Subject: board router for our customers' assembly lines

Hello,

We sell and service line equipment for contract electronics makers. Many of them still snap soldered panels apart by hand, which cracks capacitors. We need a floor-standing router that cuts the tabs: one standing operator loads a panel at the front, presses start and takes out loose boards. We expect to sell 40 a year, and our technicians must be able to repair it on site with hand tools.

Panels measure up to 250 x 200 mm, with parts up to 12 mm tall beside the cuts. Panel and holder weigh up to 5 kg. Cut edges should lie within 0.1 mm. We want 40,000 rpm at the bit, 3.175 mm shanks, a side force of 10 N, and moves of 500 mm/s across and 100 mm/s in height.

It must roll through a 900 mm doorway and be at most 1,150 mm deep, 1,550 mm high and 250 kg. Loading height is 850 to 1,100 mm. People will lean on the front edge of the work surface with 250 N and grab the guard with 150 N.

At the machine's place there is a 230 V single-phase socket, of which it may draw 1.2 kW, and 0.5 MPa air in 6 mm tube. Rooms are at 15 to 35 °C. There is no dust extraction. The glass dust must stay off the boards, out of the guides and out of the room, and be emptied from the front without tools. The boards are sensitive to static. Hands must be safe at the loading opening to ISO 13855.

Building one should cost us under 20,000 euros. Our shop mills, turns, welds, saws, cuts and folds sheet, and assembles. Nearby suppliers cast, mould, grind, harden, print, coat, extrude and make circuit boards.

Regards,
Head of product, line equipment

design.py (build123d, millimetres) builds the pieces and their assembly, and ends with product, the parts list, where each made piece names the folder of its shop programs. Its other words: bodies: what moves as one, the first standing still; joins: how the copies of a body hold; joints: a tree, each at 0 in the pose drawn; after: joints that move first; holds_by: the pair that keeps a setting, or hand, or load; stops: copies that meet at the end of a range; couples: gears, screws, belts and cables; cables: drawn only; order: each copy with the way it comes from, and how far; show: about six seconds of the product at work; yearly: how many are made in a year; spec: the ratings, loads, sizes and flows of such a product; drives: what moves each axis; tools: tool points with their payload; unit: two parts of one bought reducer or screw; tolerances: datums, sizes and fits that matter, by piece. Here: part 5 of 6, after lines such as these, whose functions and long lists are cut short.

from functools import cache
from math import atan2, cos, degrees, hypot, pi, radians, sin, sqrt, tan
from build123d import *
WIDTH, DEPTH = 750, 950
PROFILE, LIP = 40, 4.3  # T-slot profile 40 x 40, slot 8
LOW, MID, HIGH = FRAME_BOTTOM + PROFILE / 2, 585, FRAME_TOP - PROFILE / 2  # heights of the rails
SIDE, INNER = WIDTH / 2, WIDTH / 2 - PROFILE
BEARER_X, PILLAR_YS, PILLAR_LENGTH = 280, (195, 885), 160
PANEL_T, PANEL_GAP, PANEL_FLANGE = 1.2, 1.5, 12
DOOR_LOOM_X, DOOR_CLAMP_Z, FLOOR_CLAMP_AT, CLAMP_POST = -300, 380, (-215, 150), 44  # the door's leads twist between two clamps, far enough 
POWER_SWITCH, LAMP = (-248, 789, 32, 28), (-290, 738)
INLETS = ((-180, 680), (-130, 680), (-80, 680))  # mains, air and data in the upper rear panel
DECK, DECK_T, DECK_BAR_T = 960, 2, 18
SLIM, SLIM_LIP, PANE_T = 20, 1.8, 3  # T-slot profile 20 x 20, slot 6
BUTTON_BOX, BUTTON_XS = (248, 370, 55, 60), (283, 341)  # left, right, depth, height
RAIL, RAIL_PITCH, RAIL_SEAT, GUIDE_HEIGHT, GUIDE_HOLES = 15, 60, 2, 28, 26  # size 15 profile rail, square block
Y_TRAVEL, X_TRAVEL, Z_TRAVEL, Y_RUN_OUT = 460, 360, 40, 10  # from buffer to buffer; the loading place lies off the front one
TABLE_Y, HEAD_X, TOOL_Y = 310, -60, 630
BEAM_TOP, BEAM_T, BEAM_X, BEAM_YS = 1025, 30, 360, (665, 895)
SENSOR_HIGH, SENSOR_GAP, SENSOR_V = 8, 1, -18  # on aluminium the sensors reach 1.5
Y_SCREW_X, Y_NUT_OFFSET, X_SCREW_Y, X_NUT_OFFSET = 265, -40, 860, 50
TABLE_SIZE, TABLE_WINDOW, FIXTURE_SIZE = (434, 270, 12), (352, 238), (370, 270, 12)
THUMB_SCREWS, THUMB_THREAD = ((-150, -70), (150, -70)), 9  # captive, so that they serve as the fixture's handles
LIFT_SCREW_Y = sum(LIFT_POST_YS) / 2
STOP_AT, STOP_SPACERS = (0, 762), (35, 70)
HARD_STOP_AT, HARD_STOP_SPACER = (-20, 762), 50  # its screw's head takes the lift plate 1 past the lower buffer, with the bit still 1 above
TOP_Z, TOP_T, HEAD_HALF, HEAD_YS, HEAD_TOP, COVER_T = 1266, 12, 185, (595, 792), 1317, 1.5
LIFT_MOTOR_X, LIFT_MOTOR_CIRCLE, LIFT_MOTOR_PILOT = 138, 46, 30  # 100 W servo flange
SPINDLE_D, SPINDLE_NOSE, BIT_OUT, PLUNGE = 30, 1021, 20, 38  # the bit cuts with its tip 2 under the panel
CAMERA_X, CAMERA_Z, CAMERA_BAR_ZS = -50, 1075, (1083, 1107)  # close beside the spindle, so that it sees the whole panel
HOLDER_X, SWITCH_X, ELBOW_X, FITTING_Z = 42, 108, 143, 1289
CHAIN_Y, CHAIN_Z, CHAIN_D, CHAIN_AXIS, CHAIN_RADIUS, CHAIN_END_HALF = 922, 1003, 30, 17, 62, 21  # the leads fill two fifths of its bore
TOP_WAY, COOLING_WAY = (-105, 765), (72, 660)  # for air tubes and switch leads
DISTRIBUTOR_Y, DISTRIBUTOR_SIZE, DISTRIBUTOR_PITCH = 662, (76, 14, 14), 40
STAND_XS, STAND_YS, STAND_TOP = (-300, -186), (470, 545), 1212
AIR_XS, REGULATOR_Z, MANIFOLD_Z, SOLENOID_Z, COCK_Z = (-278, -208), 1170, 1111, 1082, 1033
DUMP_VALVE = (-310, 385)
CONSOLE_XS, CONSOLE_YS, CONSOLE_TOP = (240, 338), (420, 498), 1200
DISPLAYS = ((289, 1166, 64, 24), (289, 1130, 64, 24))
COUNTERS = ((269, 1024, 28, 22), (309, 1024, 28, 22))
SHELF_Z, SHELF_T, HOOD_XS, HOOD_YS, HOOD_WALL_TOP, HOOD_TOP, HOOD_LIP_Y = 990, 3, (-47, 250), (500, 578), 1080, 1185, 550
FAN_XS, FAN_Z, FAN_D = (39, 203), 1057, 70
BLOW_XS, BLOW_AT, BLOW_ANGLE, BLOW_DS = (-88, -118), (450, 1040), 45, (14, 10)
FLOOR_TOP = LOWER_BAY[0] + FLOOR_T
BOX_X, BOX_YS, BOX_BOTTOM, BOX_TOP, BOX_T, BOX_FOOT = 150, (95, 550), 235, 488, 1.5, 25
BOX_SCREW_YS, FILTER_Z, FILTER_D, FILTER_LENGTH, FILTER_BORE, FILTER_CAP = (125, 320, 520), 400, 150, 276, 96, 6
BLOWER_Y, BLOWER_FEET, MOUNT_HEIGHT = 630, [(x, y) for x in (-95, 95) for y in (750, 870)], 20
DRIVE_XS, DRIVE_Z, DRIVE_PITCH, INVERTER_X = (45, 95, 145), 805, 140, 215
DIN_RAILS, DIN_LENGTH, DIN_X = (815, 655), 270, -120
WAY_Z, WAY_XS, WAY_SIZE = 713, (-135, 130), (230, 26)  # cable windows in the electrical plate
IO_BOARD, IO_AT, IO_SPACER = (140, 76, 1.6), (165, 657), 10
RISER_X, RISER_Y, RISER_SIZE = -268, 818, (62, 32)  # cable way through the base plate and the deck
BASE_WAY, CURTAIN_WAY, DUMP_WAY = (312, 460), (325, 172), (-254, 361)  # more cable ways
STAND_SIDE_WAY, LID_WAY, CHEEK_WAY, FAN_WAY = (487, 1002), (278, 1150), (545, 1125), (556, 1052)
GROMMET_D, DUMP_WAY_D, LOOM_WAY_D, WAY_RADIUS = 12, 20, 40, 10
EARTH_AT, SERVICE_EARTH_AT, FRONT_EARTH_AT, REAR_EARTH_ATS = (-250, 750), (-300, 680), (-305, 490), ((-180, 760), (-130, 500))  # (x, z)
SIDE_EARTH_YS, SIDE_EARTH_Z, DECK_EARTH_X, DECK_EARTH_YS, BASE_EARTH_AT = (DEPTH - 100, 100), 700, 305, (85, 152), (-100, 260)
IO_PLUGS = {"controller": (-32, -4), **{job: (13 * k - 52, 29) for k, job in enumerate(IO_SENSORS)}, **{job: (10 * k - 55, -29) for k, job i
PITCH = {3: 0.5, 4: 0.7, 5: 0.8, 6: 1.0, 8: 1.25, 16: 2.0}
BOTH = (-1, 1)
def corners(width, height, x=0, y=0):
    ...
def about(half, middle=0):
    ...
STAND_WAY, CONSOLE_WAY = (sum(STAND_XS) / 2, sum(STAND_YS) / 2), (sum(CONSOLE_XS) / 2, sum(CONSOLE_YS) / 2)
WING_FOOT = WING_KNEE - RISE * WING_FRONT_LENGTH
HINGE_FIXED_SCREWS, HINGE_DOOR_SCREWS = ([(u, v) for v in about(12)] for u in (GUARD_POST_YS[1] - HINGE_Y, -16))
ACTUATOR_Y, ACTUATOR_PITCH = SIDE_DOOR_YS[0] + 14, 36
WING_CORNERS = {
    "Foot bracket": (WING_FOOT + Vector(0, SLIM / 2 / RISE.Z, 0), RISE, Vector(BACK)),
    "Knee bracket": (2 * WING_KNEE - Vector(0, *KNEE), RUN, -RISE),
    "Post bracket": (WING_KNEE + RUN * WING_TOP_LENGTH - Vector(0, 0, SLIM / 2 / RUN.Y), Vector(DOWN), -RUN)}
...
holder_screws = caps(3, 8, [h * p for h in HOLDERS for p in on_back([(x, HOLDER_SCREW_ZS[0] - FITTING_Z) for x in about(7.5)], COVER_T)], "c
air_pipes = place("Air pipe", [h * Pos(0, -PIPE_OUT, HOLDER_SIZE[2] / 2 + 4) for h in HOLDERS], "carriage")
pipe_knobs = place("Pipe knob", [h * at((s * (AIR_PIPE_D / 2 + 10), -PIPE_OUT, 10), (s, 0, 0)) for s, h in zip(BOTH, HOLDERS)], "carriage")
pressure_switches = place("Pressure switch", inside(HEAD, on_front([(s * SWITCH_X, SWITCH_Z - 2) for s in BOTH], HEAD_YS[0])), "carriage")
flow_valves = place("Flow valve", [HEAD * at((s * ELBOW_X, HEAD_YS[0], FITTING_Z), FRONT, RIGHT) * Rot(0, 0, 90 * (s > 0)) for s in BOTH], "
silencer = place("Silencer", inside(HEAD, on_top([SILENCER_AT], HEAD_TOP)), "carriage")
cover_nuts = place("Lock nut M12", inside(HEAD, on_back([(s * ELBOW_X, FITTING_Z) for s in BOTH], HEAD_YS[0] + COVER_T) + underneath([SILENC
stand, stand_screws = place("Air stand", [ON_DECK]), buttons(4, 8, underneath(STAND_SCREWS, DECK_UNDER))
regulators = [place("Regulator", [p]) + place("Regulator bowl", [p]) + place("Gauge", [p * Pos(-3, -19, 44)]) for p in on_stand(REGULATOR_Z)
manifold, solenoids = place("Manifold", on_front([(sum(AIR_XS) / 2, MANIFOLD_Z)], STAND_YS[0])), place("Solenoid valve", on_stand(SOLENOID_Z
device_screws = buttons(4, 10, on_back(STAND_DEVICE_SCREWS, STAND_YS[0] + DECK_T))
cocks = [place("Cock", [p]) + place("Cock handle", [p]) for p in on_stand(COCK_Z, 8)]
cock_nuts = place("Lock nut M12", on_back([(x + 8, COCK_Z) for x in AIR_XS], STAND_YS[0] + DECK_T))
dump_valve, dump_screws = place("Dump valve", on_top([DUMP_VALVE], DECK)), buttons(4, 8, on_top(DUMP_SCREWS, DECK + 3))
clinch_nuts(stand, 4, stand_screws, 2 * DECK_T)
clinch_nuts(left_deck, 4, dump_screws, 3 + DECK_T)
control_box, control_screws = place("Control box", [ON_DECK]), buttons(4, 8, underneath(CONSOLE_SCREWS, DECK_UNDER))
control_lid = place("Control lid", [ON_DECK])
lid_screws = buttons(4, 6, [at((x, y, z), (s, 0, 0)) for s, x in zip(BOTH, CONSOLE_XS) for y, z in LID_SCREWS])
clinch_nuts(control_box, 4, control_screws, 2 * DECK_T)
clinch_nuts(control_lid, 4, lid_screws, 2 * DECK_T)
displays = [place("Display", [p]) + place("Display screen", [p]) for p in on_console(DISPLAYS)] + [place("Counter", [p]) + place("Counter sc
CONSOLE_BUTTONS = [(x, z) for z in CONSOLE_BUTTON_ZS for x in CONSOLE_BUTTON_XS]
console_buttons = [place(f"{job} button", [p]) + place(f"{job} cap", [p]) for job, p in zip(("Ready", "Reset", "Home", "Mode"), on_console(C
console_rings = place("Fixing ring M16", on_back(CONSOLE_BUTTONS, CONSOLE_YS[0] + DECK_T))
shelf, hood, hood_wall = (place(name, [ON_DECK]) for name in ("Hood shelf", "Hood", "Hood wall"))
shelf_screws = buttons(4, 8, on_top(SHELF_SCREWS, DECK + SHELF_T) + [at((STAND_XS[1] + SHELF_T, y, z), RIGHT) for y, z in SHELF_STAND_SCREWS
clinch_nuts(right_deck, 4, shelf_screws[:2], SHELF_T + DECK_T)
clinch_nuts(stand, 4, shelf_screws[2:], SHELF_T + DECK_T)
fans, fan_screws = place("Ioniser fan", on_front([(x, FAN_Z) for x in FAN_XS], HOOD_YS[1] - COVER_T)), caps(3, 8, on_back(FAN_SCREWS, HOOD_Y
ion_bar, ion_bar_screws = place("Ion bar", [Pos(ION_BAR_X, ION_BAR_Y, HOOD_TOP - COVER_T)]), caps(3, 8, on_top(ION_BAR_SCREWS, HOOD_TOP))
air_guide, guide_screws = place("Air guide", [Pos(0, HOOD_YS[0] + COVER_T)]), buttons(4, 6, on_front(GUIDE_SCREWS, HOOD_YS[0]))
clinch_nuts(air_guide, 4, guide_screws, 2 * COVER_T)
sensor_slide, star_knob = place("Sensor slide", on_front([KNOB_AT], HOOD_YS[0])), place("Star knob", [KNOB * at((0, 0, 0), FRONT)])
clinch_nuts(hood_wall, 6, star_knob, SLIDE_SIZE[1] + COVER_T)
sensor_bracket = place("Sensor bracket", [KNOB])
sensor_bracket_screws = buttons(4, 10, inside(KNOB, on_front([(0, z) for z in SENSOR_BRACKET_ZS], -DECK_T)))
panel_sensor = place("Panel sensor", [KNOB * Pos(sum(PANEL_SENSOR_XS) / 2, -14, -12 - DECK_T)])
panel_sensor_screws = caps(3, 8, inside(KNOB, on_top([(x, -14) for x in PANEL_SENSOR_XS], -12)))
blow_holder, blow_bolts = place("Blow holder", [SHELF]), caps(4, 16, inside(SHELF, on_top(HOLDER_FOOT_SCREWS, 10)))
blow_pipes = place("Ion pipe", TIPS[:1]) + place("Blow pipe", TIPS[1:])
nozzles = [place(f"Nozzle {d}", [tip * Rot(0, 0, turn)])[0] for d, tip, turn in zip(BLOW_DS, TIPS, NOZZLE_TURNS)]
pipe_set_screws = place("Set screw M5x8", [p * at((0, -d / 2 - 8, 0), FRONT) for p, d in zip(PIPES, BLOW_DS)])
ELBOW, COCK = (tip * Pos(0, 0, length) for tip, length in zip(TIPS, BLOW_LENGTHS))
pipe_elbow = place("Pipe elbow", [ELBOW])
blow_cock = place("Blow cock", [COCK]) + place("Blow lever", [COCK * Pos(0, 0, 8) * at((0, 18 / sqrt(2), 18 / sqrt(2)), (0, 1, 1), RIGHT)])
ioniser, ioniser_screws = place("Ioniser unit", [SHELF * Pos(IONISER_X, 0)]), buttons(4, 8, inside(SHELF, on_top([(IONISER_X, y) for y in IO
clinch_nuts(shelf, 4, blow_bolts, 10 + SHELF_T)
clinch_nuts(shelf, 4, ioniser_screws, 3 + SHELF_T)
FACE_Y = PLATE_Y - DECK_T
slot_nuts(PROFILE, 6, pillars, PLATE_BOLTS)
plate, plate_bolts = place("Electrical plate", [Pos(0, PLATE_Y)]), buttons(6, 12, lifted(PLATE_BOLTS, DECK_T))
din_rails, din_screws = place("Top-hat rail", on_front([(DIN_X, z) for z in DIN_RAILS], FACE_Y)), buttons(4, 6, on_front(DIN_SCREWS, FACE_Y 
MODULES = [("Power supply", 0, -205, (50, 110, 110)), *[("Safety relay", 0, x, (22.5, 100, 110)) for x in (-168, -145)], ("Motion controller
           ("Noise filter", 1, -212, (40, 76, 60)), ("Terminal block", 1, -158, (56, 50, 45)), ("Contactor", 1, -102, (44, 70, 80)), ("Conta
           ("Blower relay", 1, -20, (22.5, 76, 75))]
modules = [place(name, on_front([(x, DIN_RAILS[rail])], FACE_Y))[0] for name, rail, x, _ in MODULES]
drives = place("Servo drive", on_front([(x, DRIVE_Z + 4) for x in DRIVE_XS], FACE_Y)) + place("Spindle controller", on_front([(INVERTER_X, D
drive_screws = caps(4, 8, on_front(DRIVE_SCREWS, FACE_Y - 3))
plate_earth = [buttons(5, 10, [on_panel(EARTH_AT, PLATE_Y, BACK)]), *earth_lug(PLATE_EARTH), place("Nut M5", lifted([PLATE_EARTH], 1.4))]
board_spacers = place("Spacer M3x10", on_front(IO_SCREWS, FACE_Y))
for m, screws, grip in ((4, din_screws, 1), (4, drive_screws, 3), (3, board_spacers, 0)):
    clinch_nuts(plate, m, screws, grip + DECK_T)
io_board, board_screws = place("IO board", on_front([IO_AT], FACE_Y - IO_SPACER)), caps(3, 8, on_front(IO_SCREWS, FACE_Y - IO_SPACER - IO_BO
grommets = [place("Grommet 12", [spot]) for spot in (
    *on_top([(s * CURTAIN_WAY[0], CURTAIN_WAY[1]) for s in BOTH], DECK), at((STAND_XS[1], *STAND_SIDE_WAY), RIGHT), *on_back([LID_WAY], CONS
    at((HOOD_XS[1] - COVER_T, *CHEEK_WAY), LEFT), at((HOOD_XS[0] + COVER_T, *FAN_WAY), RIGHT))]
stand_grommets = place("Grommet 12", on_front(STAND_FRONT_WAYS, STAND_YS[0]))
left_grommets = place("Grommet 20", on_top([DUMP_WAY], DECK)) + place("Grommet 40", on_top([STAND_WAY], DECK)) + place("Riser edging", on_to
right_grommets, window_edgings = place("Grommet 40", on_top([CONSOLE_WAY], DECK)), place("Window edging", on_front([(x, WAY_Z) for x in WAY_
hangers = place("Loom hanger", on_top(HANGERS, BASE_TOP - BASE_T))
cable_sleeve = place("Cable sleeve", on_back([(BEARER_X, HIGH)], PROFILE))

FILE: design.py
def lead(d, colour, *way):
    """A cable along corner points. A body's name hands it on to that body; a number is the bends' radius from there on."""
    body, radius, stations, through = "frame", 3.5 * d, [], []
    for item in way:
        if isinstance(item, str):
            body = item
        elif isinstance(item, (int, float)):
            radius = item
        else:
            stations.append((Vector(item), body, radius))
    legs = [b[0] - a[0] for a, b in zip(stations, stations[1:])]
    ways = [leg.normalized() for leg in legs]
    wanted = [0, *[r * tan(radians(a.get_angle(b)) / 2) for (_, _, r), a, b in zip(stations[1:], ways, ways[1:])], 0]
    fits = [min(1, leg.length / max(a + b, 1)) for leg, a, b in zip(legs, wanted, wanted[1:])]
    for k, (point, body, _) in enumerate(stations):
        before, after = max(k - 1, 0), min(k, len(legs) - 1)
        reach = wanted[k] * min(fits[before], fits[after])
        for spot, heading in ((point - ways[before] * reach, ways[before]), (point + ways[after] * reach, ways[after])):
            if not through or (spot - Vector(through[-1][1])).length > 1.5:
                through.append([body, [round(v, 1) for v in spot], [round(v, 3) + 0 for v in heading]])
    return {"d": d, "finish": f"{colour} rubber", "through": through}


def loom(ds, *way):
    """Ways for leads that run together: the first in the middle, the others round it."""
    points = [Vector(item) for item in way if isinstance(item, tuple)]
    ways = [(b - a).normalized() for a, b in zip(points, points[1:])]
    across, result = Plane(points[0], z_dir=ways[0]), []
    for k, d in enumerate(ds):
        angle = 2 * pi * (sum(ds[1:k]) + d / 2) / sum(ds[1:])
        off = (across.x_dir * cos(angle) + across.y_dir * sin(angle)) * ((ds[0] + max(ds[1:])) / 2 + 0.2 if k else 0)
        shifted = [points[0] + off]
        for point, a, b in zip(points[1:], ways, [*ways[1:], ways[-1]]):
            off -= a * (off.dot(a + b) / a.dot(a + b))
            shifted.append(point + off)
            off -= b * off.dot(b)
        result.append([shifted.pop(0) if isinstance(item, tuple) else item for item in way])
    return result


def hop(start, end, z):
    """From one terminal up or down to a level, across, and on to another."""
    return [start, (*start[:2], z), (*end[:2], z), end]


def terminal(k, side, dx=0, y=150):
    """On the upper (1) or lower (-1) face of the k-th device on the top-hat rails."""
    _, rail, x, (_, height, _) = MODULES[k]
    return x + dx, y, DIN_RAILS[rail] + side * height / 2


def port(x, side, y):
    """On the upper or lower face of a drive."""
    return x, y, DRIVE_Z + 4 + side * DRIVE_BODY[0] / 2


def plug(job, y=136):
    """Out of a plug on the board, as far as y."""
    u, v = IO_PLUGS[job]
    return [(IO_AT[0] + u, w, IO_AT[1] + v) for w in (FACE_Y - IO_SPACER - IO_BOARD[2] - 5, y)]


def rearward(start, z):
    """From in front of the electrical plate through one of its windows."""
    x, y, _ = start[-1]
    return [*start, (x, y, z), (x, 235, z)]


def below(start, z, x, y):
    """From the board's lower row along under the devices."""
    return [*start, (*start[-1][:2], z), (x, y, z)]


SUPPLY, SAFETY, GUARD_RELAY, CONTROLLER, NOISE_FILTER, TERMINALS, FIRST_CONTACTOR, SECOND_CONTACTOR, BLOWER_RELAY = range(len(MODULES))
AMPLIFIER_XS = (*DRIVE_XS, INVERTER_X)  # X, Y, Z, spindle
POWER_Z, SIGNAL_Z, FEEDBACK_Z = WAY_Z + 8, WAY_Z - 9, WAY_Z - 1
LOOM_BEND, UNDER_BEAM = 27, (DECK + BEAM_TOP - BEAM_T) / 2
motor_lead = lambda k: rearward([port(AMPLIFIER_XS[k] - 6, -1, 90)], POWER_Z)
encoder_lead = lambda k: rearward([port(AMPLIFIER_XS[k] + 6, -1, 112)], FEEDBACK_Z)
signal_lead = lambda job: rearward(plug(job), FEEDBACK_Z if job == "panel" else SIGNAL_Z)
to_lug = lambda earth: [(WHERE[copy] * Pos(LUG_LENGTH + short, 0, 2.4)).position for copy, in earth if "lug" in copy for short in (14, 0)]
earth_wire = lambda *way: lead(3, "#9bb52c", *way)
riser = lambda x, y: [LOOM_BEND, (x, y, WAY_Z), (x, RISER_Y, WAY_Z), (x, RISER_Y, UNDER_BEAM), (x, CHAIN_Y, UNDER_BEAM)]

LOOM_Y, LOOM_Z, DROP_Y = PANEL_T + CLAMP_POST, FLOOR_TOP + CLAMP_POST, FLOOR_CLAMP_AT[1] + 35
# Between its clamps the door's loom lies in a crank, which pays out as the door opens
DOOR_LOOM = loom((8, 7, 5, 5, 3), (FLOOR_CLAMP_AT[0], DROP_Y, 530), *[(FLOOR_CLAMP_AT[0], y, LOOM_Z) for y in (DROP_Y, LOOM_Y)], (DOOR_LOOM_X, LOOM_Y, LOOM_Z),
                 DOOR, *[(DOOR_LOOM_X, LOOM_Y, z) for z in (*about(8, DOOR_CLAMP_Z), 420)])
mains = [
    lead(8, "black", (INLETS[0][0], DEPTH - 12, INLETS[0][1]), (INLETS[0][0], 870, INLETS[0][1]), (FLOOR_CLAMP_AT[0], 760, 590), (FLOOR_CLAMP_AT[0], DROP_Y, 590), *DOOR_LOOM[0][1:-1],
         (DOOR_LOOM_X, LOOM_Y, 478), (-270, 110, 478), (-222, 110, 478), (-222, 62, 478)),
    lead(7, "black", terminal(NOISE_FILTER, -1, 8), (-204, 150, 580), *DOOR_LOOM[1], (-265, 105, 455), (-204, 105, 455), (-204, 62, 455)),
    lead(6, "black", *hop(terminal(NOISE_FILTER, 1, 0, 160), terminal(TERMINALS, 1, -16, 160), 716)),
    lead(5, "black", *hop(terminal(TERMINALS, 1, -4, 148), terminal(SUPPLY, -1, 0, 120), 722)),
    lead(6, "black", *hop(terminal(TERMINALS, 1, 10, 160), terminal(FIRST_CONTACTOR, 1, -4, 160), 714)),
    lead(6, "black", *hop(terminal(FIRST_CONTACTOR, -1), terminal(SECOND_CONTACTOR, -1), 596)),
    lead(6, "black", terminal(SECOND_CONTACTOR, 1, 0, 135), (-56, 135, 735), (2, 100, 735), (2, 100, 900), (DRIVE_XS[0] - 6, 100, 900), port(DRIVE_XS[0] - 6, 1, 100)),
    *[lead(6, "black", *hop(port(a + 6, 1, 100), port(b - 6, 1, 100), 900)) for a, b in zip(AMPLIFIER_XS, AMPLIFIER_XS[1:])],
    lead(4, "black", terminal(TERMINALS, 1, 22, 140), (-136, 140, 726), (12, 115, 726), (12, 115, 895), (DRIVE_XS[0] - 6, 115, 895), port(DRIVE_XS[0] - 6, 1, 115)),
    lead(5, "black", terminal(TERMINALS, -1, 16), (-142, 150, 565), *DOOR_LOOM[3][:-1], (-290, 40, 415), (247, 60, 415), (247, 60, 468), (247, 24, 468)),
    lead(5, "black", terminal(BLOWER_RELAY, -1, 0, 130), (-20, 130, 555), *DOOR_LOOM[2][:-1], (-305, 34, 428), (231, 60, 428), (231, 60, 468), (231, 24, 468)),
    lead(6, "black", terminal(BLOWER_RELAY, -1), (-20, 150, 530), (200, 250, 530), (200, BLOWER_Y + 170, 530), (90, BLOWER_Y + 170, 530), (90, BLOWER_Y + 170, FILTER_Z + 30)),
]
earths = [
    earth_wire((INLETS[0][0], DEPTH - 12, INLETS[0][1] - 6), (INLETS[0][0], 890, INLETS[0][1] - 6), (-174, 780, 590), (-174, 150, 590), terminal(TERMINALS, -1, -16)),
    earth_wire((INLETS[0][0], DEPTH - 12, INLETS[0][1] + 6), (INLETS[0][0], 922, INLETS[0][1] + 6), (INLETS[0][0], 922, 710), *to_lug(rear_earths[0])),
    earth_wire(terminal(TERMINALS, -1, 10), (-148, 150, 582), (-148, 898, 582), (-130, 898, 445), (-130, 944, 445), *to_lug(rear_earths[1])),
    earth_wire(terminal(TERMINALS, -1, -24), (-182, 150, 603), (EARTH_AT[0], 150, 603), (EARTH_AT[0], 150, 695), *to_lug(plate_earth)),
    earth_wire(terminal(TERMINALS, -1, -8), (-166, 150, 575), *DOOR_LOOM[4], (FRONT_EARTH_AT[0], 12, 442), *to_lug(front_earth)),
    earth_wire(terminal(TERMINALS, -1, 4), (-154, 150, 598), (-154, 60, 598), (-250, 55, 622), (SERVICE_EARTH_AT[0], 35, 622), *to_lug(service_earth)),
    *[earth_wire(terminal(TERMINALS, -1, 24 * s, 144), (24 * s - 158, 144, 610), (24 * s - 158, 85, 610), (s * (SIDE - 45), 85, 610), (s * (SIDE - 6), y, 610), *to_lug(earth))
      for s, y, earth in zip(BOTH, SIDE_EARTH_YS, side_earths)],
    *[earth_wire(terminal(TERMINALS, 1, dx, 144), (dx - 158, 144, z), (-274, 140, z), (-274, y, 860), *to_lug(earth))
      for dx, z, y, earth in zip((-24, -18), (702, 708), DECK_EARTH_YS, deck_earths)],
    earth_wire(terminal(TERMINALS, -1, 10, 144), (-148, 144, 606), (-148, 75, 606), (240, 75, 615), (274, 75, 640), (274, DECK_EARTH_YS[1], 860), *to_lug(deck_earths[2])),
    earth_wire(*rearward([terminal(TERMINALS, 1, -10, 144)], SIGNAL_Z), (-160, BASE_EARTH_AT[1], 750), *to_lug(base_earth)),
]
control = [
    lead(4, "grey", terminal(SUPPLY, -1, -12, 104), (-217, 104, 735), (-254, 104, 735), (-254, 104, 789), (-254, 42, 789)),
    lead(4, "grey", (-242, 42, 795), (-242, 80, 795), (-242, 80, 890), (-173, 104, 890), terminal(SAFETY, 1, -5, 104)),
    lead(4, "grey", *hop(terminal(SAFETY, 1, -5, 160), terminal(GUARD_RELAY, 1, 5, 160), 884)),
    lead(4, "grey", *hop(terminal(GUARD_RELAY, 1, 5, 122), terminal(CONTROLLER, 1, -40, 122), 884)),
    lead(5, "#3a5f9a", *rearward([terminal(CONTROLLER, -1, -40)], SIGNAL_Z), (INLETS[2][0], 320, INLETS[2][1]), (INLETS[2][0], DEPTH - 12, INLETS[2][1])),
    lead(4, "grey", *below(plug("supply"), 590, 16, 110), (16, 110, 745), (-20, 124, 745), terminal(CONTROLLER, -1, 48, 124)),
    lead(6, "grey", *plug("controller", 120), (70, 120, 657), (30, 120, 700), (-35, 150, 730), terminal(CONTROLLER, -1, 33)),
    *[lead(4, "grey", *hop(terminal(SAFETY, -1, dx, y), terminal(k, 1, 10, y), z)) for k, dx, y, z in ((FIRST_CONTACTOR, -5, 122, 735), (SECOND_CONTACTOR, 5, 124, 745))],
    lead(4, "#3a5f9a", *hop(terminal(CONTROLLER, 1, 50, 122), port(DRIVE_XS[0] - 6, 1, 70), 888)),
    *[lead(4, "#3a5f9a", *hop(port(a + 6, 1, 70), port(b - 6, 1, 70), 890)) for a, b in zip(AMPLIFIER_XS, AMPLIFIER_XS[1:])],
    lead(4, "grey", *below(plug("blower relay"), 584, 8, 140), (8, 140, 708), (-20, 140, 708), terminal(BLOWER_RELAY, 1, 0, 140)),
    lead(4, "grey", *below(plug("lamp"), 596, -245, 70), (-245, 70, 640), (LAMP[0], 70, 690), (LAMP[0], 70, LAMP[1]), (LAMP[0], 40, LAMP[1])),
    lead(4, "grey", *below(plug("vacuum"), 590, VACUUM_SWITCH[0], 300), (*VACUUM_SWITCH, 590), (*VACUUM_SWITCH, BOX_TOP + 24)),
    lead(4, "grey", *below(plug("start"), 578, -195, 90), (-195, 90, 735), (-174, 104, 735), terminal(SAFETY, -1, -6, 104)),
    lead(4, "grey", *[(x - s * 9.5, -BUTTON_BOX[2] / 2, HIGH + 8) for s, x in zip(BOTH, BUTTON_XS)]),
]
safety = [
    lead(5, "#d9b32b", terminal(SAFETY, 1, 0, 135), (-168, 135, 900), (BEARER_X, 135, 900), (BEARER_X, 75, HIGH), 15.5, (BEARER_X, -17, HIGH), (320, -17, HIGH), (334, -22, HIGH + 2)),
    *[lead(4, "grey", terminal(GUARD_RELAY, 1, 6 * s, 146), (6 * s - 145, 146, 902), (x, 146, 902), *[(x, CURTAIN_WAY[1], z) for z in (935, 972)],
           (347 * s, 120, 984), (347 * s, WING_FOOT.Y + 8, 984)) for s in BOTH for x in [s * (CURTAIN_WAY[0] - 2.1)]],
    *[lead(3, "grey", *[(WHERE[side["curtain"][k]] * Pos(x, 0, 6)).position for k, x in ((0, CURTAINS["Light curtain"][0][1]), (1, 0), (1, CURTAINS["Top curtain"][0][0]))]) for side in GUARD_SIDES],
    lead(4, "grey", terminal(GUARD_RELAY, 1, -5, 112), (-150, 112, 900), (-CURTAIN_WAY[0] - 2.1, 112, 900), *[(-CURTAIN_WAY[0] - 2.1, CURTAIN_WAY[1], z) for z in (935, 975)],
         (-344, 240, 966), (-344, 435, 966), (-361, 457, 1020), (INTERLOCK * Pos(-4, -28, 17)).position),
    lead(4, "#d9b32b", *hop(terminal(GUARD_RELAY, 1, 5, 100), port(DRIVE_XS[0] - 6, 1, 55), 892)),
    *[lead(4, "#d9b32b", *hop(port(a + 6, 1, 55), port(b - 6, 1, 55), 890)) for a, b in zip(AMPLIFIER_XS, AMPLIFIER_XS[1:])],
]
SENSOR_SIDE = 5 - SENSOR_V
y_leads = [
    lead(6, "#d9731e", *motor_lead(1), (222, 400, POWER_Z), (222, 915, POWER_Z), (222, 915, 851), (256, 915, 851)),
    lead(5, "#3a5f9a", *encoder_lead(1), (230, 400, FEEDBACK_Z), (230, 932, FEEDBACK_Z), (230, 932, 849), (258, 932, 849)),
    lead(3, "grey", *signal_lead("y front"), (308, 458, SIGNAL_Z), (308, 458, 783), (308, 242, 783), (Y_SCREW_X + SENSOR_SIDE, 242, 783)),
    lead(3, "grey", *signal_lead("y rear"), (312, 463, SIGNAL_Z), (312, 463, 783), (305, 640, 783), (305, 738, 783), (Y_SCREW_X + SENSOR_SIDE, 738, 783)),
    lead(3, "grey", *signal_lead("y home"), (307, 463, SIGNAL_Z), (307, 463, 783), (301, 640, 783), (301, 710, 783), (Y_SCREW_X + SENSOR_SIDE, 710, 783)),
]
X_LOOM = loom((6, 5, 3, 3, 3), (60, 320, WAY_Z), (60, 400, WAY_Z), *riser(RISER_X - 14, 400), (RISER_X - 14, CHAIN_Y, 1010))
x_leads = [
    lead(6, "#d9731e", *motor_lead(0), *X_LOOM[0], (-318, CHAIN_Y, 1060), (-318, CHAIN_Y, 1096), (-318, X_SCREW_Y + 9, 1096)),
    lead(5, "#3a5f9a", *encoder_lead(0), *X_LOOM[1], (-342, CHAIN_Y, 1055), (-342, CHAIN_Y, 1094), (-342, X_SCREW_Y + 7, 1094)),
    *[lead(3, "grey", *signal_lead(job), *way, 10, (-262, y, 1028), (x, y, 1028), (x, X_SCREW_Y + SENSOR_SIDE, 1028))
      for job, way, x, y in zip(("x left", "x home", "x right"), X_LOOM[2:], (-148, -120, 248), (892, 895.2, 898.4))],
]
CHAIN_LOW, CHAIN_HIGH, CHAIN_APEX = CHAIN_Z + CHAIN_AXIS, CHAIN_TOP - CHAIN_AXIS, 100
CHAIN_BEND = [CHAIN_RADIUS + 7, "carriage", (CHAIN_APEX, CHAIN_Y, CHAIN_LOW), (CHAIN_APEX, CHAIN_Y, CHAIN_HIGH)]
CHAIN_WAY = [(-190, CHAIN_Y, UNDER_BEAM), (-120, CHAIN_Y, CHAIN_LOW), (CHAIN_START_X, CHAIN_Y, CHAIN_LOW), *CHAIN_BEND, LOOM_BEND, (-150, CHAIN_Y, CHAIN_HIGH), (-150, 850, CHAIN_HIGH)]
HEAD_LOOM = loom((6, 6, 5, 4, 4, 3, 3, 4, 4, 4), (150, 320, WAY_Z), (150, 430, WAY_Z), *riser(RISER_X + 14, 430), *CHAIN_WAY)
COVER_WAY = (HEAD_X + TOP_WAY[0], TOP_WAY[1])  # the hole in the top plate
into_cover = lambda dx, dy, z: [(COVER_WAY[0] + dx, COVER_WAY[1] + dy, 1180), (COVER_WAY[0] + dx, COVER_WAY[1] + dy, z)]
to_lift_motor = lambda z, y: [(-140, 812, z), (HEAD_X + LIFT_MOTOR_X, 800, z), (HEAD_X + LIFT_MOTOR_X, y, z)]
head_leads = [
    lead(CHAIN_D, "black", (CHAIN_START_X, CHAIN_Y, CHAIN_LOW), *CHAIN_BEND, (HEAD_X + CHAIN_END_X, CHAIN_Y, CHAIN_HIGH)),  # round drag chain, its links
    lead(6, "#d9731e", *motor_lead(2), *HEAD_LOOM[0], *to_lift_motor(1224, LIFT_SCREW_Y + 32)),
    lead(6, "black", *motor_lead(3), *HEAD_LOOM[1], (-150, 790, 1150), (-148, 730, 1248), (-170, TOOL_Y, 1248), "lift", (HEAD_X, TOOL_Y, 1248), (HEAD_X, TOOL_Y, SPINDLE_NOSE + SPINDLE_LENGTH)),
    lead(5, "#3a5f9a", *encoder_lead(2), *HEAD_LOOM[2], *to_lift_motor(1174, LIFT_SCREW_Y + 29)),
    lead(4, "grey", *signal_lead("brake"), *HEAD_LOOM[3], *to_lift_motor(1196, LIFT_SCREW_Y + 29)),
    lead(4, "grey", *rearward([terminal(CONTROLLER, -1, 20, 140)], POWER_Z), (120, 290, 735), *HEAD_LOOM[4], (-190, 780, 1150), (-190, TOOL_Y + 4, 1150), (HEAD_X + CAMERA_X, TOOL_Y + 4, 1150), (HEAD_X + CAMERA_X, TOOL_Y + 4, CAMERA_Z + 42)),
    *[lead(3, "grey", *signal_lead(job), *way, 10, (-135, 800, z), (HEAD_X + SENSOR_POST_X - 1, 790, z), (HEAD_X + SENSOR_POST_X - 1, SENSOR_POST_SCREWS[0][1] + 5, z))
      for job, way, z in zip(("z up", "z down"), HEAD_LOOM[5:], (LIFT_SENSOR_ZS[0] - 12, LIFT_SENSOR_ZS[1] + 12))],
    *[lead(4, "grey", *signal_lead(job), *way, 14, *into_cover(2.2 * s, -1.5, 1300), (COVER_WAY[0] + 2.2 * s, 665, 1300), (HEAD_X + s * SWITCH_X, 640, 1303), (HEAD_X + s * SWITCH_X, HEAD_YS[0] + 18, 1303))
      for job, way, s in zip(("pressure left", "pressure right"), HEAD_LOOM[7:], BOTH)],
]
CONSOLE_DEVICES = [*[(x, z, 45) for x, z, *_ in DISPLAYS], *[(x, z, 40) for x, z, *_ in COUNTERS], *[(x, z, 40) for x, z in CONSOLE_BUTTONS]]
CONSOLE_LOOM = loom((6, *[4] * 8), (200, 300, 742), (317, 380, 742), (317, 456, 742), (317, 456, 870), (CONSOLE_WAY[0], CONSOLE_WAY[1], 930), (CONSOLE_WAY[0], CONSOLE_WAY[1], 975), (CONSOLE_WAY[0], 484, 1000))
STAND_LOOM = loom((4, 4, 4, 4), (0, 290, 745), (-312, 360, 745), (-312, 454, 745), (-312, 454, 840), (*STAND_WAY, 915), (*STAND_WAY, 975))
RESET = len(DISPLAYS + COUNTERS) + 1
deck_leads = [
    *[lead(4, "grey", *rearward([terminal(SAFETY, -1, 4, 160) if k == RESET else terminal(CONTROLLER, -1, 4 * k - 24, 160)], POWER_Z), *way[:-1], (x, 484, 1000), (x, 484, z), (x, CONSOLE_YS[0] + depth, z))
      for k, (way, (x, z, depth)) in enumerate(zip(CONSOLE_LOOM[1:], CONSOLE_DEVICES))],
    lead(6, "black", *signal_lead("ion bar"), *CONSOLE_LOOM[0], (LID_WAY[0], 472, 1060), (LID_WAY[0], 472, LID_WAY[1]), (LID_WAY[0], 512, LID_WAY[1]), (278, *CHEEK_WAY), (240, *CHEEK_WAY),
         70, (150, 515, 1078), (70, 530, 1112), (28, ION_BAR_Y, HOOD_TOP - COVER_T - 12)),
    *[lead(4, "grey", *signal_lead(job), *way, (STAND_WAY[0] + 2.1 * s, STAND_WAY[1], SOLENOID_Z - 22), (STAND_WAY[0] + 2.1 * s, 452, SOLENOID_Z - 22), (x - 19, 437, SOLENOID_Z - 22), (x - 19, 437, SOLENOID_Z - 8))
      for job, way, s, x in zip(("head air", "blow air"), STAND_LOOM, BOTH, AIR_XS)],
    lead(4, "black", *signal_lead("panel"), *STAND_LOOM[2], (-215, STAND_SIDE_WAY[0] - 2, STAND_SIDE_WAY[1]), (-170, STAND_SIDE_WAY[0] - 2, STAND_SIDE_WAY[1]), (-135, 470, 990), (-36, 470, 990), 40, (-5, 476, 1018), (46, 476, 1025)),
    lead(4, "grey", *signal_lead("ioniser"), *STAND_LOOM[3], (-215, STAND_SIDE_WAY[0] + 2, STAND_SIDE_WAY[1]), (-160, STAND_SIDE_WAY[0] + 2, STAND_SIDE_WAY[1]), (-140, 552, 1010), (IONISER_X - 13, 552, 1010)),
    lead(4, "grey", (IONISER_X, FAN_WAY[0], SHELF_TOP + 43), (IONISER_X, *FAN_WAY), (FAN_XS[0] - FAN_D / 2 + 1, *FAN_WAY)),
    lead(4, "grey", (FAN_XS[0] + FAN_D / 2 - 1, *FAN_WAY), (FAN_XS[1] - FAN_D / 2 + 1, *FAN_WAY)),
    lead(4, "grey", *rearward([terminal(SAFETY, -1, 0, 140)], POWER_Z), (-312, 380, 730), (-317, 463, 730), (-317, 463, 860), (DUMP_WAY[0], DUMP_WAY[1] + 6, 890), (DUMP_WAY[0], DUMP_WAY[1] + 6, 992),
         (DUMP_WAY[0] - 10, 408, 992), (DUMP_VALVE[0] + 17, 408, 992)),
]
tube = lambda d, *way: lead(d, "#d9dcdc", *way)
AIR_Y, PORT_X, PORT_Z = STAND_YS[0] - 24, DUMP_VALVE[0] + 32, DECK + 14
OUTLET_Y, OUTLET_Z = DISTRIBUTOR_Y - DISTRIBUTOR_SIZE[1] / 2, TOP_Z + TOP_T + DISTRIBUTOR_SIZE[2] / 2
in_head = lambda x, y, z: (HEAD_X + x, y, z)
COOLING_BOW = (50, 610)  # the spindle's tubes bow forward, which leaves them slack when it is lowered
to_spindle = lambda s, high, low: [*[in_head(COOLING_WAY[0], COOLING_WAY[1] + 2.2 * s, z) for z in (high, low)], in_head(*COOLING_BOW, low),
                                   "lift", *[in_head(4 * s, TOOL_Y + 10.5, z) for z in (low, SPINDLE_NOSE + SPINDLE_LENGTH - 14)]]
air_tubes = [
    tube(6, (INLETS[1][0], DEPTH - 12, INLETS[1][1]), (INLETS[1][0], 465, INLETS[1][1]), (-308, 465, INLETS[1][1]), (-308, 465, 860), (*DUMP_WAY, 905), (*DUMP_WAY, PORT_Z), (PORT_X, DUMP_WAY[1], PORT_Z)),
    tube(4, (PORT_X, 381, PORT_Z), (-260, 381, PORT_Z), (-260, AIR_Y, PORT_Z), (-324, AIR_Y, PORT_Z), (-324, AIR_Y, REGULATOR_Z), (AIR_XS[0] - 31, AIR_Y, REGULATOR_Z)),
    tube(6, (AIR_XS[0] + 31, AIR_Y, REGULATOR_Z), (AIR_XS[1] - 31, AIR_Y, REGULATOR_Z)),
    tube(4, (AIR_XS[1] + 31, AIR_Y, REGULATOR_Z), (-162, AIR_Y, REGULATOR_Z), (-162, AIR_Y + 4, MANIFOLD_Z), (AIR_XS[1] + 31, AIR_Y + 4, MANIFOLD_Z)),
    *[tube(4, (x, 428, MANIFOLD_Z), (x, 413, MANIFOLD_Z), (x, 413, SOLENOID_Z), (x, 442, SOLENOID_Z)) for x in AIR_XS],
    *[tube(4, (x + 8, 458, SOLENOID_Z - 12), (x + 8, 458, COCK_Z + 23)) for x in AIR_XS],
    tube(4, (AIR_XS[1] + 8, 458, COCK_Z - 20), (AIR_XS[1] + 8, 458, 998), (IONISER_X, 458, 998), (IONISER_X, 490, 1010), (IONISER_X, 515, 1010)),
    tube(4, (IONISER_X, 530, SHELF_TOP + 43), (IONISER_X, 530, 1110), *[(ELBOW * Pos(x, 0, 6)).position for x in (30, 12)]),
    tube(4, (STAND_WAY[0], 428, MANIFOLD_Z), (STAND_WAY[0], 413, MANIFOLD_Z), (STAND_WAY[0], 413, REGULATOR_Z - 30), (STAND_WAY[0], 562, REGULATOR_Z - 30), (BLOW_XS[1], 562, 1152), (COCK * Pos(0, 0, 26)).position),
    tube(4, (AIR_XS[0] + 8, 458, COCK_Z - 20), (AIR_XS[0] + 8, 458, 982), (-310, 458, 982), (-310, 580, 968), (-225, 680, 968), (-225, CHAIN_Y, UNDER_BEAM), *HEAD_LOOM[-1][-len(CHAIN_WAY):], 14,
         *into_cover(0, 2.5, 1309), in_head(-85, 730, 1309), in_head(-75, DISTRIBUTOR_Y, OUTLET_Z), in_head(-DISTRIBUTOR_SIZE[0] / 2, DISTRIBUTOR_Y, OUTLET_Z)),
    *[tube(4, "carriage", in_head(s * port_x, OUTLET_Y, OUTLET_Z), in_head(s * port_x, y, OUTLET_Z), in_head(s * x, y, z), in_head(s * x, HEAD_YS[0] + depth, z))
      for s in BOTH for port_x, y, x, z, depth in ((29, 638, ELBOW_X, FITTING_Z, 12), (10, 629, SWITCH_X, SWITCH_Z - 7, 18))],
    tube(4, "carriage", in_head(DISTRIBUTOR_SIZE[0] / 2, DISTRIBUTOR_Y, OUTLET_Z), *to_spindle(1, OUTLET_Z, 1228)),
    tube(4, "carriage", *[in_head(SILENCER_AT[0], y, z) for y, z in ((SILENCER_AT[1], HEAD_TOP - 12), (SILENCER_AT[1], OUTLET_Z), (676, OUTLET_Z))], in_head(-125, 676, 1309), *to_spindle(-1, 1309, 1238)),
    *[tube(4, "carriage", (HEAD_X + s * ELBOW_X, 583, FITTING_Z + 20), (HEAD_X + s * ELBOW_X, 583, 1327), (HEAD_X + s * HOLDER_X, HEAD_YS[0] - PIPE_OUT, 1327), (HEAD_X + s * HOLDER_X, HEAD_YS[0] - PIPE_OUT, FITTING_Z + 22)) for s in BOTH],
]

# Supply rails
#   230 V 10 A, with earth: inlet, two-pole earth-leakage breaker, noise filter, terminal block (mains).
#   230 V 4 A to the drives: terminal block, both contactors in series, then from drive to drive (mains, 1.5 mm2). Their control power passes the contactors by.
#   230 V 2.5 A to the blower, with its earth: terminal block, collector switch, blower relay with overload trip (mains).
#   All 230 V terminals are finger-proof, as the collector's door opens without a key.
#   24 V 5 A, of which 3 are drawn: power supply with its own current limit, power switch, both safety relays, motion controller, IO board with its 1.6 A fuse (control).
#   Earth: from the inlet to the terminal block. Every panel, the collector's door, each deck cover, the electrical plate and the base plate has a wire and a stud or screw
#     of its own (earths). The electrical plate's serrated slot nuts and the base plate's bolts bond the frame.
# Motors, brake and encoders
#   X servo, 1.6 A and 4.8 A peak, and its encoder: servo drive 1 (x_leads, 0.75 mm2 with earth).
#   Y servo, the same, and its encoder: servo drive 2 (y_leads).
#   Lift servo, 1.1 A and 3.3 A peak, and its encoder: servo drive 3. Its lead has an earth too. Its brake, 24 V 0.3 A: IO board (head_leads, through the drag chain).
#   Spindle, with its Hall sensors and its earth in the same lead: spindle controller (head_leads). The drives hang on the motion controller's bus (control).
# Sensors, buttons and fans
#   Limit and home sensors of X and Y, both lift sensors, both pressure switches, panel sensor, vacuum switch, start button: IO board inputs.
#   Air valves, blower relay's coil, lamp, ion bar, ioniser with its two fans: IO board outputs, each with a diode (deck_leads, control).
#   Camera (head_leads), the control box's displays, counters and buttons (deck_leads), and the data socket for teaching and programs (control): motion controller.
#   The spindle controller reports its load on the bus; a cut without load means a broken bit. The start button shares the stop button's six-core lead as far as the relay.
# Stopping (safety)
#   Stop button: two channels of the first safety relay. It drops both contactors, the dump valve and the second relay; the reset button resets it.
#   Light curtains, cascaded over the front and the top, and the side door's interlock: two channels of the second relay. It makes all four drives brake at peak torque
#     and then takes their torque off (SS1, STO), and the Z brake falls in. Mains and air stay on; when the way is clear, the start button begins the next cycle.
#   X and Y stand 45 ms after a beam is broken, which asks for 100 mm (ISO 13855, 14 mm beams); the table is 150 behind the curtain, and the head 160.
#   The interlock keeps the side door locked until the spindle stands.
# Air, 0.5 MPa: inlet, dump valve, both regulators in series, manifold. From there:
#   left solenoid and cock, distributor in the head: spindle cooling and on to the silencer, a low and a high pressure switch, both air pipes;
#   right solenoid and cock, ioniser, ion pipe; and the blow pipe through its own cock. Their nozzles sweep the boards as the table passes.
# Dust, 3 m3/min: routed lines, nest, fixture, tray's slot, hose, baffle, cartridge, blower, and out at the rear. The 1.5 kPa under the panel holds each board down with 8 N.
# All leads but the earth wires have two cores or more. Their plugs, their ties, and the spare length that lets a panel be laid aside aren't drawn
cables = mains + earths + control + safety + y_leads + x_leads + head_leads + deck_leads + air_tubes


# ---------------------------------------------------------------- the pieces
ALUMINIUM, PROFILE_ALLOY, STAINLESS, SHEET_STEEL, GALVANISED = "aluminium 6061-T6", "aluminium 6063-T6", "stainless steel 304", "steel DC01", "galvanised steel DX51D"
CREAM, DARK_STEEL, BLACK = "#d8d7b8 paint", "#7d7573 paint", "black plastic"


def made(material, finish, *names):
    return {name: {"folder": name.lower().replace(" ", "_"), "material": material, "finish": finish} for name in names}


def bought(name, finish, material, grams, *threads, **more):
    return {"bought": name, "finish": finish, "material": material, "grams": grams, **({"threads": list(threads)} if threads else {}), **more}


def thread(male, d, start, end, pitch=None):
    return {"male": male, "d": d, "pitch": pitch or PITCH[d], "from": list(start), "to": list(end)}


def holes(d, points, z0, z1):
    return [thread(False, d, (x, y, z0), (x, y, z1)) for x, y in points]


def stem(d, z0, z1, pitch=None):
    return thread(True, d, (0, 0, z0), (0, 0, z1), pitch)


STANDARDS = {"Cap screw": "ISO4762", "Button screw": "ISO7380", "Set screw": "ISO4026", "Dowel": "ISO2338", "Nut": "ISO4032", "Washer": "ISO7089", "Rod": "ROD", "Clinch nut": "CLINCH"}
# These clamp sheet or a profile's lip, too little to keep their preload. Their patch of nylon bears being undone, and doesn't harm the panes.
PATCH = "with nylon locking patch DIN 267-28"
SHORT_GRIP = {"Button screw": ("M4x6", "M4x8", "M4x10", "M5x12", "M6x10", "M6x12", "M8x20"), "Cap screw": ("M3x8", "M4x8", "M5x12", "M6x16")}
SERVO = "AC servo motor 200 W 0.64 N m 3000 rpm, 60 flange, with 17-bit encoder"
LIFT_SERVO = "AC servo motor 100 W 0.32 N m 3000 rpm, 40 flange, with 24 V holding brake and 17-bit encoder"
SPINDLE = "brushless spindle motor 250 W 40000 rpm, air-cooled, 30 mm body, 3.175 collet"
REGULATOR = "filter regulator 0.7 MPa with gauge"
LATCH = "snap-in quarter-turn panel latch with detent, for a key"
PULL_LOCK = "snap-in flush pull with quarter-turn latch and detent, turned by hand"
HINGE = "friction hinge 40 x 46 for 20 mm profile and 3 mm pane"
pieces = {
    **made(PROFILE_ALLOY, "aluminium", "Corner post", "Cross rail", "Side rail", "Pillar", "Panel block", "Guard sill", "Guard post", "Guard top bar", "Guard cross bar", "Wing front bar", "Wing top bar"),
    **made(ALUMINIUM, "aluminium", "Foot plate", "Deck side bar", "Deck cross bar", "Deck post", "Base plate", "Upright", "Beam", "Fixed support", "Floating support", "Motor mount", "Nut housing",
           "Shoe", "Cheek", "Table frame", "Datum bar", "Carriage", "Lift plate", "Spindle clamp", "Top plate", "Bearing cup", "Camera arm", "Camera bar", "Blow holder", "Pipe holder", "Door rail"),
    **made(ALUMINIUM, "grey anodised aluminium", "Fixture"),
    **made("aluminium 5052-H32", "grey anodised aluminium", "Nest"),
    **made(ALUMINIUM, "black anodised aluminium", "Sensor slide"),
    **made("structural steel S355", "zinc steel", *WING_CORNERS),
    **made(SHEET_STEEL, CREAM, "Side panel", "Upper rear panel", "Lower rear panel", "Service panel"),
    **made("mild steel S235", CREAM, "Exhaust spigot"),
    **made(STAINLESS, "stainless steel", "Collector front", "Front deck", "Left deck", "Right deck", "Button box", "Button bracket", "Latch tongue", "Dust tray", "Suction box", "Suction end", "Spigot",
           "Head cover", "Air pipe", "Sensor post", "Chain arm", "Chain trough", "Control box", "Control lid", "Sensor bracket", "Ion pipe", "Blow pipe",
           "Filter box", "Filter floor", "Filter wall", "Drawer frame", "Runner", "Dust drawer", "Drawer front", "Filter yoke", "Baffle", "Pivot plate", "Lock tongue", "Tray stand", "Rail shield"),
    **made(SHEET_STEEL, DARK_STEEL, "Air stand", "Hood shelf", "Hood", "Hood wall"),
    **made(GALVANISED, "zinc steel", "Collector floor", "Electrical plate", "Air guide"),
    **made("PC", "clear", "Side pane", "Wing pane", "Side door", "Roof pane", "Rear pane"),
    **made("foam", "black rubber", "Suction gasket", "Filter gasket", "Drawer gasket"),
    **made("bearing steel 100Cr6", "chrome", "Lift post"),
    **made("stainless steel 303", "stainless steel", "Locating pin"),
    **made("FR4", "green", "IO board"),
    **{name: {"bought": f"{STANDARDS[kind]} {size}"} for name in PLACES for kind, _, size in [name.rpartition(" ")] if kind in STANDARDS and size[-1].isdigit()},
    **{f"{kind} {size}": {"bought": f"{STANDARDS[kind]} {size} {PATCH}"} for kind, sizes in SHORT_GRIP.items() for size in sizes},
    **{f"Clinch nut M{m}": bought(f"self-clinching nut M{m}, hardened, for stainless sheet", "stainless steel", "hardened stainless steel", grams, *holes(m, [(0, 0)], CLINCH_NUTS[m][1], -CLINCH_SHANK))
       for m, grams in ((3, 0.3), (4, 0.6))},
    **{f"Stud M{m}x{length}": bought(f"self-clinching stud M{m} x {length}, hardened, for stainless sheet", "stainless steel", "hardened stainless steel", grams, stem(m, 2, length))
       for m, length, grams in ((4, 10, 1), (6, 16, 3.5))},
    **{f"Slot nut {size} M{m}": bought(f"serrated T-slot nut M{m} with sprung ball, for {size} mm profile", "zinc steel", "steel", grams, *holes(m, [(0, 0)], -SLOT_NUTS[size][3], -SLOT_NUTS[size][5]))
       for size, m, grams in ((PROFILE, 8, 13), (PROFILE, 6, 14), (SLIM, 4, 2))},
    **{f"Fixing ring M{m}": bought(f"fixing ring M{m} x {pitch}", BLACK, "PA6", 2, thread(False, m, (0, 0, 0), (0, 0, 6), pitch)) for m, pitch in ((16, 1), (20, 1.5), (22, 1))},
    **{f"Spacer M{m}x{length}": bought(f"hexagon spacer M{m} x {length}, male and female", "nickel", "brass", length / 3, stem(m, 0, -2 * m), *holes(m, [(0, 0)], length, length - 8 - 2 * (m > 3)))
       for m, length in ((3, IO_SPACER), *((4, length) for length in (*STOP_SPACERS, HARD_STOP_SPACER)))},
    "Lock nut M12": {"bought": "ISO4035 M12x1"}, "Wing nut": {"bought": "DIN315 M6"}, "Clip": {"bought": "DIN6799 8"}, "Thrust washer": {"bought": "NYLON M5"},
    "Pivot pin": bought("stainless steel pin 5 x 10", "stainless steel", "stainless steel", 1.5), "Diamond pin": bought("hardened diamond locating pin 6 x 14, shank m6, head g6 with lands 1 wide", "steel", "bearing steel", 2.8),
    **{f"Bearing nut M{m}": bought(f"bearing lock nut M{m} x 1 with locking screw", "blackened steel", "steel", m + 1, thread(False, m, (0, 0, 0), (0, 0, 8), 1)) for m in (10, 12)},
    **{f"Stop ring M{m}": bought(f"spacer ring for M{m}, {GASKET_GAP} long", "stainless steel", "stainless steel", m / 5) for m in (4, 6)},
    "Flanged screw M4x8": bought(f"flanged button screw ISO 7380-2 M4 x 8 {PATCH}", "blackened steel", "steel", 1.5, stem(4, 0, -8)),
    "Square nut": bought("square nut DIN 557 M4", "zinc steel", "steel", 0.9, *holes(4, [(0, 0)], 0, 3.2)),
    **{name: bought(f"weld stud M5 x 10{use}", "stainless steel", "stainless steel", 1.6, stem(5, 0.8, 10)) for name, use in (("Earth stud", " for earth"), ("Weld stud", ""))},
    "Loom clamp": bought("stand-off cable clamp 23 with thread M5", BLACK, "PA6", 6, *holes(5, [(0, 0)], 1, 12)),
    "Toothed washer": bought("toothed lock washer DIN 6798 M5", "zinc steel", "spring steel", 0.2), "Earth lug": bought("crimped ring terminal M5 for earth wire", "tin", "copper", 1.2),
    **{f"Grommet {d}": bought(f"rubber grommet for a {d} mm hole", "black rubber", "rubber", d / 20) for d in (GROMMET_D, DUMP_WAY_D, LOOM_WAY_D)},
    **{f"{name} edging": bought(f"grommet strip for 2 mm sheet, {length} long", "black rubber", "rubber", length / 100) for name, length in (("Riser", 170), ("Window", 495))},
    "Loom hanger": bought("stand-off cable clip 20 with stud M4", BLACK, "PA6", 5, stem(4, 0, 8)), "Cable sleeve": bought("insulating cable bush 7 x 44", BLACK, "PA6", 0.9),
    "Thumb screw": bought("captive knurled thumb screw M6 x 22", "stainless steel", "stainless steel", 28, stem(6, -FIXTURE_SIZE[2] - 0.5, -FIXTURE_SIZE[2] - 0.5 - THUMB_THREAD)),
    "Star knob": bought("star knob with stud M6 x 16", BLACK, "PA6", 16, stem(6, 0, -16)),

    "Pipe knob": bought("knurled knob with stud M4 x 10", BLACK, "PA6", 3, stem(4, 0, -10)), "Door knob": bought("door knob 20 with stud M4 x 10", BLACK, "PA6", 5, stem(4, 0, -10)),
    "Hinge": bought(HINGE, "grey paint", "zinc", 22), "Hinge leaf": bought(HINGE, "grey paint", "zinc", 28, *holes(4, HINGE_DOOR_SCREWS, PANE_T, PANE_T + LEAF_T)),
    "Interlock": bought("coded safety door switch 24 V 4 W with magnetic lock", "#c9cbd0 plastic", "PBT", 70),
    "Interlock actuator": bought("coded actuator plate for the safety door switch", "zinc steel", "steel", 50, *holes(4, [(0, k * ACTUATOR_PITCH / 2) for k in (-1, 0, 1)], 0, -ACTUATOR_T)),
    "Magnetic catch": bought("magnet catch 30 N for 40 mm profile", BLACK, "PA6", 30),
    "Levelling foot": bought("levelling foot M16, pad 70", "blackened steel", "steel", 480, stem(16, FOOT_LENGTH, 35)),
    # The casters hang clear of the floor; their swivels and wheels aren't joints
    "Caster": bought("swivel caster 75 mm, 80 kg", "zinc steel", "steel", 330), "Caster wheel": bought("swivel caster 75 mm, 80 kg", "black rubber", "PA6", 140),
    "Corner bracket": bought("die-cast corner bracket 20 x 28", "grey paint", "zinc", 14),
    "Latch": bought(LATCH, "#55554e plastic", "PA6", 10), "Pull": bought(PULL_LOCK, "#26262a plastic", "PA6", 18),
    **{name: bought(unit, "#77776f paint", "zinc", grams, *holes(4, [(0, 0)], 0.2 - LATCH_DEPTH - TONGUE_T, 9.2 - LATCH_DEPTH - TONGUE_T))
       for name, unit, grams in (("Latch spindle", LATCH, 11), ("Lock spindle", PULL_LOCK, 20))},
    "Handle": bought("bow handle 120", BLACK, "PA6", 45, *holes(5, [(x, 0) for x in about(HANDLE_PITCH / 2)], 0, 12)),
    "Power switch": bought("rotary control switch 24 V 6 A DC", "#b9b9b2 plastic", "PA6", 45), "Breaker": bought("two-pole earth-leakage circuit breaker switch 230 V 10 A, 30 mA, with finger-proof terminals", "#deded8 plastic", "PA6", 160),
    "Collector switch": bought("lit double push switch 230 V 6 A, with finger-proof terminals", BLACK, "PA6", 14),
    "Collector switch lens": bought("lit double push switch 230 V 6 A, with finger-proof terminals", "#b8282c plastic", "PC", 1),
    "Lamp": bought("pilot lamp 24 V, 16 mm", BLACK, "PA6", 14, stem(16, 0, -14, 1)), "Lamp lens": bought("pilot lamp 24 V, 16 mm", "#8e1620 plastic", "PC", 2),
    "Start button": bought("push button 24 V, 22 mm", BLACK, "PA6", 40, stem(22, 0, -14, 1)), "Start cap": bought("push button 24 V, 22 mm", "#5fae9a plastic", "PC", 3),
    "Stop button": bought("emergency stop button 24 V, two break contacts, 22 mm", BLACK, "PA6", 50, stem(22, 0, -14, 1)),
    "Stop mushroom": bought("emergency stop button 24 V, two break contacts, 22 mm", "#c8301e plastic", "PA6", 12), "Stop legend": bought("yellow legend ring 54", "#e8cb3a plastic", "PC", 2),
    **{f"{job} button": bought(f"{job.lower()} push button 24 V, 16 mm", "#c9c9c4 plastic", "PA6", 14, stem(16, 0, -14, 1)) for job in ("Ready", "Reset", "Home", "Mode")},
    **{f"{job} cap": bought(f"{job.lower()} push button 24 V, 16 mm", f"{colour} plastic", "PC", 2) for job, colour in (("Ready", "#3fae8c"), ("Reset", "#e6cf6a"), ("Home", "white"), ("Mode", "#44444a"))},
    "Display": bought("panel display 24 V 2 W", "#d8d4cc plastic", "PC", 80), "Display screen": bought("panel display 24 V 2 W", "#6c5f78 plastic", "PC", 3),
    "Counter": bought("preset counter 24 V 1 W", "#e2d6cc plastic", "PC", 35), "Counter screen": bought("preset counter 24 V 1 W", "#7a5558 plastic", "PC", 1),
    "Mains inlet": bought("mains inlet socket 230 V 16 A with earth, M20, with finger-proof terminals", "grey plastic", "PA6", 12, stem(20, 0, -12, 1.5)), "Air inlet": bought("push-in bulkhead fitting 6 mm", "nickel", "brass", 45, stem(20, 0, -12, 1.5)),
    "Data socket": bought("bulkhead network socket RJ45, M20", "grey plastic", "PA6", 14, stem(20, 0, -12, 1.5)),
    **{name: bought(f"safety light curtain stick 24 V, {end - start} long, 14 mm beams, 8 ms", "#c9cbd0 paint", "aluminium", grams) for (name, ((start, end), _)), grams in zip(CURTAINS.items(), (140, 115))},
    "Y rail": bought("profile rail 15 x 700", "steel", "bearing steel", 1015), "X rail": bought("profile rail 15 x 640", "steel", "bearing steel", 930),
    "Guide block": bought("preloaded ball guide block, size 15, with wipers", "steel", "bearing steel", 180, *holes(4, corners(GUIDE_HOLES, GUIDE_HOLES), GUIDE_HEIGHT, GUIDE_HEIGHT - 6)),
    **{f"{axis} ball {part}": bought(f"ball screw 15 x 10, stroke {travel}", "steel", "bearing steel", grams, *threads) for axis, travel, shaft in (("Y", Y_TRAVEL, 800), ("X", X_TRAVEL, 680))
       for part, grams, threads in (("screw", shaft, [stem(12, 48, 37, 1)]), ("nut", 290, []))},
    "Z ball screw": bought("ball screw 12 x 5, stroke 40", "steel", "bearing steel", 160, stem(10, 11, 2, 1)), "Z ball nut": bought("ball screw 12 x 5, stroke 40", "steel", "bearing steel", 120),
    **{f"Bearing {size} {part}": bought(f"angular contact ball bearing {size}", "steel", "bearing steel", grams) for size in (7000, 7001) for part, grams in (("inner", 6), ("outer", 15))},
    "Bearing 6000 inner": {"bought": "BEARING 6000"}, "Bearing 6000 outer": {"bought": "BEARING 6000"},
    "Coupling": bought("disc coupling 30 x 34, clamp hubs 10 and 14", "aluminium", "aluminium", 50),
    "Servo": bought(SERVO, "#2b2b2e paint", "aluminium", 560), "Servo rotor": bought(SERVO, "steel", "steel", 220), "Servo encoder": bought(SERVO, BLACK, "PA6", 60),
    "Lift servo": bought(LIFT_SERVO, "#2b2b2e paint", "aluminium", 300), "Lift rotor": bought(LIFT_SERVO, "steel", "steel", 90),
    "Lift brake": bought(LIFT_SERVO, "#2b2b2e paint", "steel", 190), "Lift encoder": bought(LIFT_SERVO, BLACK, "PA6", 40),
    "Pulley": bought("timing pulley 3GT, 24 teeth, bore 8", "aluminium", "aluminium", 15, thread(False, 3, (9, 0, SET_SCREW_Z), (3.7, 0, SET_SCREW_Z))),
    "Belt": bought("timing belt 3GT, 348 long, 9 wide", "black rubber", "rubber", 8),
    "Ball bushing": bought("long flanged linear ball bushing 16 x 28 x 70, sealed", "steel", "bearing steel", 190),
    "Buffer": bought("urethane buffer 10 x 20 with stud M4", "#c98a2b plastic", "TPU", 4, stem(4, 0, -8)),
    "Feed buffer": bought("urethane buffer 16 x 20 with stud M4", "#c98a2b plastic", "TPU", 7, stem(4, 0, -8)),
    "Lift spring": bought("compression spring 32.4 x 140, wire 1.4, 6 working coils, 0.219 N/mm", "steel", "spring steel", 9),
    "Table brush": bought("antistatic strip brush 6 x 10, laid as a frame", BLACK, "PA6", 42),
    "Brush tape": bought("double-sided acrylic foam tape 6 x 2, laid as a frame", "black rubber", "foam", 10),
    "Axis sensor": bought("inductive proximity sensor 24 V", "#d9b32b plastic", "PA6", 12),
    "Spindle": bought(SPINDLE, "stainless steel", "stainless steel", 480), "Spindle shaft": bought(SPINDLE, "steel", "steel", 95, stem(10, 4, 12, 0.75)),
    "Collet": bought("spring collet, clamping 3.175", "steel", "spring steel", 3), "Collet nut": bought("collet nut M10 x 0.75", "blackened steel", "steel", 6, thread(False, 10, (0, 0, 11), (0, 0, 2), 0.75)),
    "Router bit": bought("down-cut router bit 2.0, shank 3.175", "steel", "carbide", 2.5),
    "Camera": bought("fiducial camera 24 V 3 W with lens and ring light", BLACK, "aluminium", 190, *[thread(False, 3, (x, -14.5, CAMERA_SCREW_Z), (x, -7.5, CAMERA_SCREW_Z)) for x in CAMERA_SCREW_XS]),
    "Pressure switch": bought("air pressure switch 24 V", "#7b746a plastic", "PA6", 25),
    "Flow valve": bought("bulkhead flow control valve 4 mm", "#4f7f5c plastic", "PBT", 18, stem(12, 0, -12, 1)), "Silencer": bought("air silencer M12", "#8f8b86 plastic", "PBT", 8, stem(12, 0, -12, 1)),
    "Panel": bought("soldered panel of two circuit boards", "#3fae7c plastic", "FR4", 70, prop=True), "Panel parts": bought("soldered panel of two circuit boards", "#9a8a72 plastic", "PA6", 15, prop=True),
    "Regulator": bought(REGULATOR, "#d6cfa4 paint", "aluminium", 220, *holes(4, [(x, 0) for x in about(10)], 0, 10)), "Regulator bowl": bought(REGULATOR, BLACK, "PC", 30), "Gauge": bought(REGULATOR, "chrome", "steel", 35),
    "Manifold": bought("air manifold, five ports", "aluminium", "aluminium", 130, *holes(4, [(x, 0) for x in about(15)], 0, 10)),
    "Solenoid valve": bought("solenoid air valve 24 V 1 W", BLACK, "aluminium", 85, *holes(4, [(x, 0) for x in about(10)], 0, 10)),
    "Cock": bought("panel ball cock 4 mm", "nickel", "brass", 70, stem(12, 0, -12, 1)), "Cock handle": bought("panel ball cock 4 mm", "#a82a26 plastic", "PA6", 3),
    "Dump valve": bought("solenoid dump valve 24 V 2 W", "#1e1c28 plastic", "aluminium", 240),
    "Ioniser fan": bought("ioniser blower 24 V 3 W", "white plastic", "ABS", 95, *holes(3, [(x, 0) for x in about(29)], 0, 8)), "Ioniser unit": bought("in-line air ioniser 24 V 2 W", "#8f9080 plastic", "ABS", 90),
    "Ion bar": bought("ioniser bar 24 V 2 W", BLACK, "ABS", 60, *holes(3, [(x, 0) for x in about(ION_BAR_PITCH / 2)], 0, -8)),
    "Chain end": bought("end bracket for round drag chain 30", BLACK, "PA6", 16, *holes(3, [(0, y - CHAIN_Y) for y in CHAIN_SCREW_YS], 0, 8)),
    "Blow cock": bought("push-in ball cock 10 to 4 mm", "#c9c9c4 plastic", "PBT", 12), "Blow lever": bought("push-in ball cock 10 to 4 mm", BLACK, "PA6", 6),
    "Pipe elbow": bought("push-in reducing elbow 14 to 4 mm", "#c9c9c4 plastic", "PBT", 8), "Air distributor": bought("push-in manifold 4 mm, six ports", BLACK, "PBT", 20),
    **{f"Nozzle {d}": bought(f"push-in elbow nozzle for {d} mm tube", "#c9c9c4 plastic", "PBT", d / 2) for d in BLOW_DS},
    "Panel sensor": bought("photoelectric sensor 24 V", BLACK, "PBT", 30, *holes(3, [(x, 0) for x in about(12)], 0, -8)),
    "Hose": bought("conductive suction hose 50 mm", "#4a4a4e rubber", "TPU", 220), "Cuff": bought("hose cuff 50 mm", "#4a4a4e rubber", "TPU", 40), "Band clamp": bought("worm-drive band clamp 50 to 70", "stainless steel", "stainless steel", 24),
    "Exhaust hose": bought("exhaust hose 76 mm", "#4a4a4e rubber", "TPU", 240), "Exhaust clamp": bought("worm-drive band clamp 70 to 90", "stainless steel", "stainless steel", 30),
    "Blower": bought("turbo blower 230 V 400 W, 3 m3/min at 3 kPa, with thermal cut-out", "#77828a paint", "aluminium", 14000),
    "Rubber mount": bought("rubber mount 25 x 20, M6", "black rubber", "rubber", 28, *holes(6, [(0, 0)], 0, 9), *holes(6, [(0, 0)], MOUNT_HEIGHT, MOUNT_HEIGHT - 9)),
    "Filter": bought("antistatic filter cartridge 150 x 276, 1.5 m2", "#e6e2d2 plastic", "PP", 900),
    "Vacuum switch": bought("vacuum switch 24 V", BLACK, "PA6", 45),
    "Top-hat rail": bought("top-hat rail 35 x 7.5", "zinc steel", "steel", 90),
    "Power supply": bought("power supply 230 V to 24 V 5 A, with finger-proof terminals", "aluminium", "aluminium", 600), "Safety relay": bought("two-channel safety relay 24 V with delayed contacts", "#e2c11e plastic", "PA6", 200),
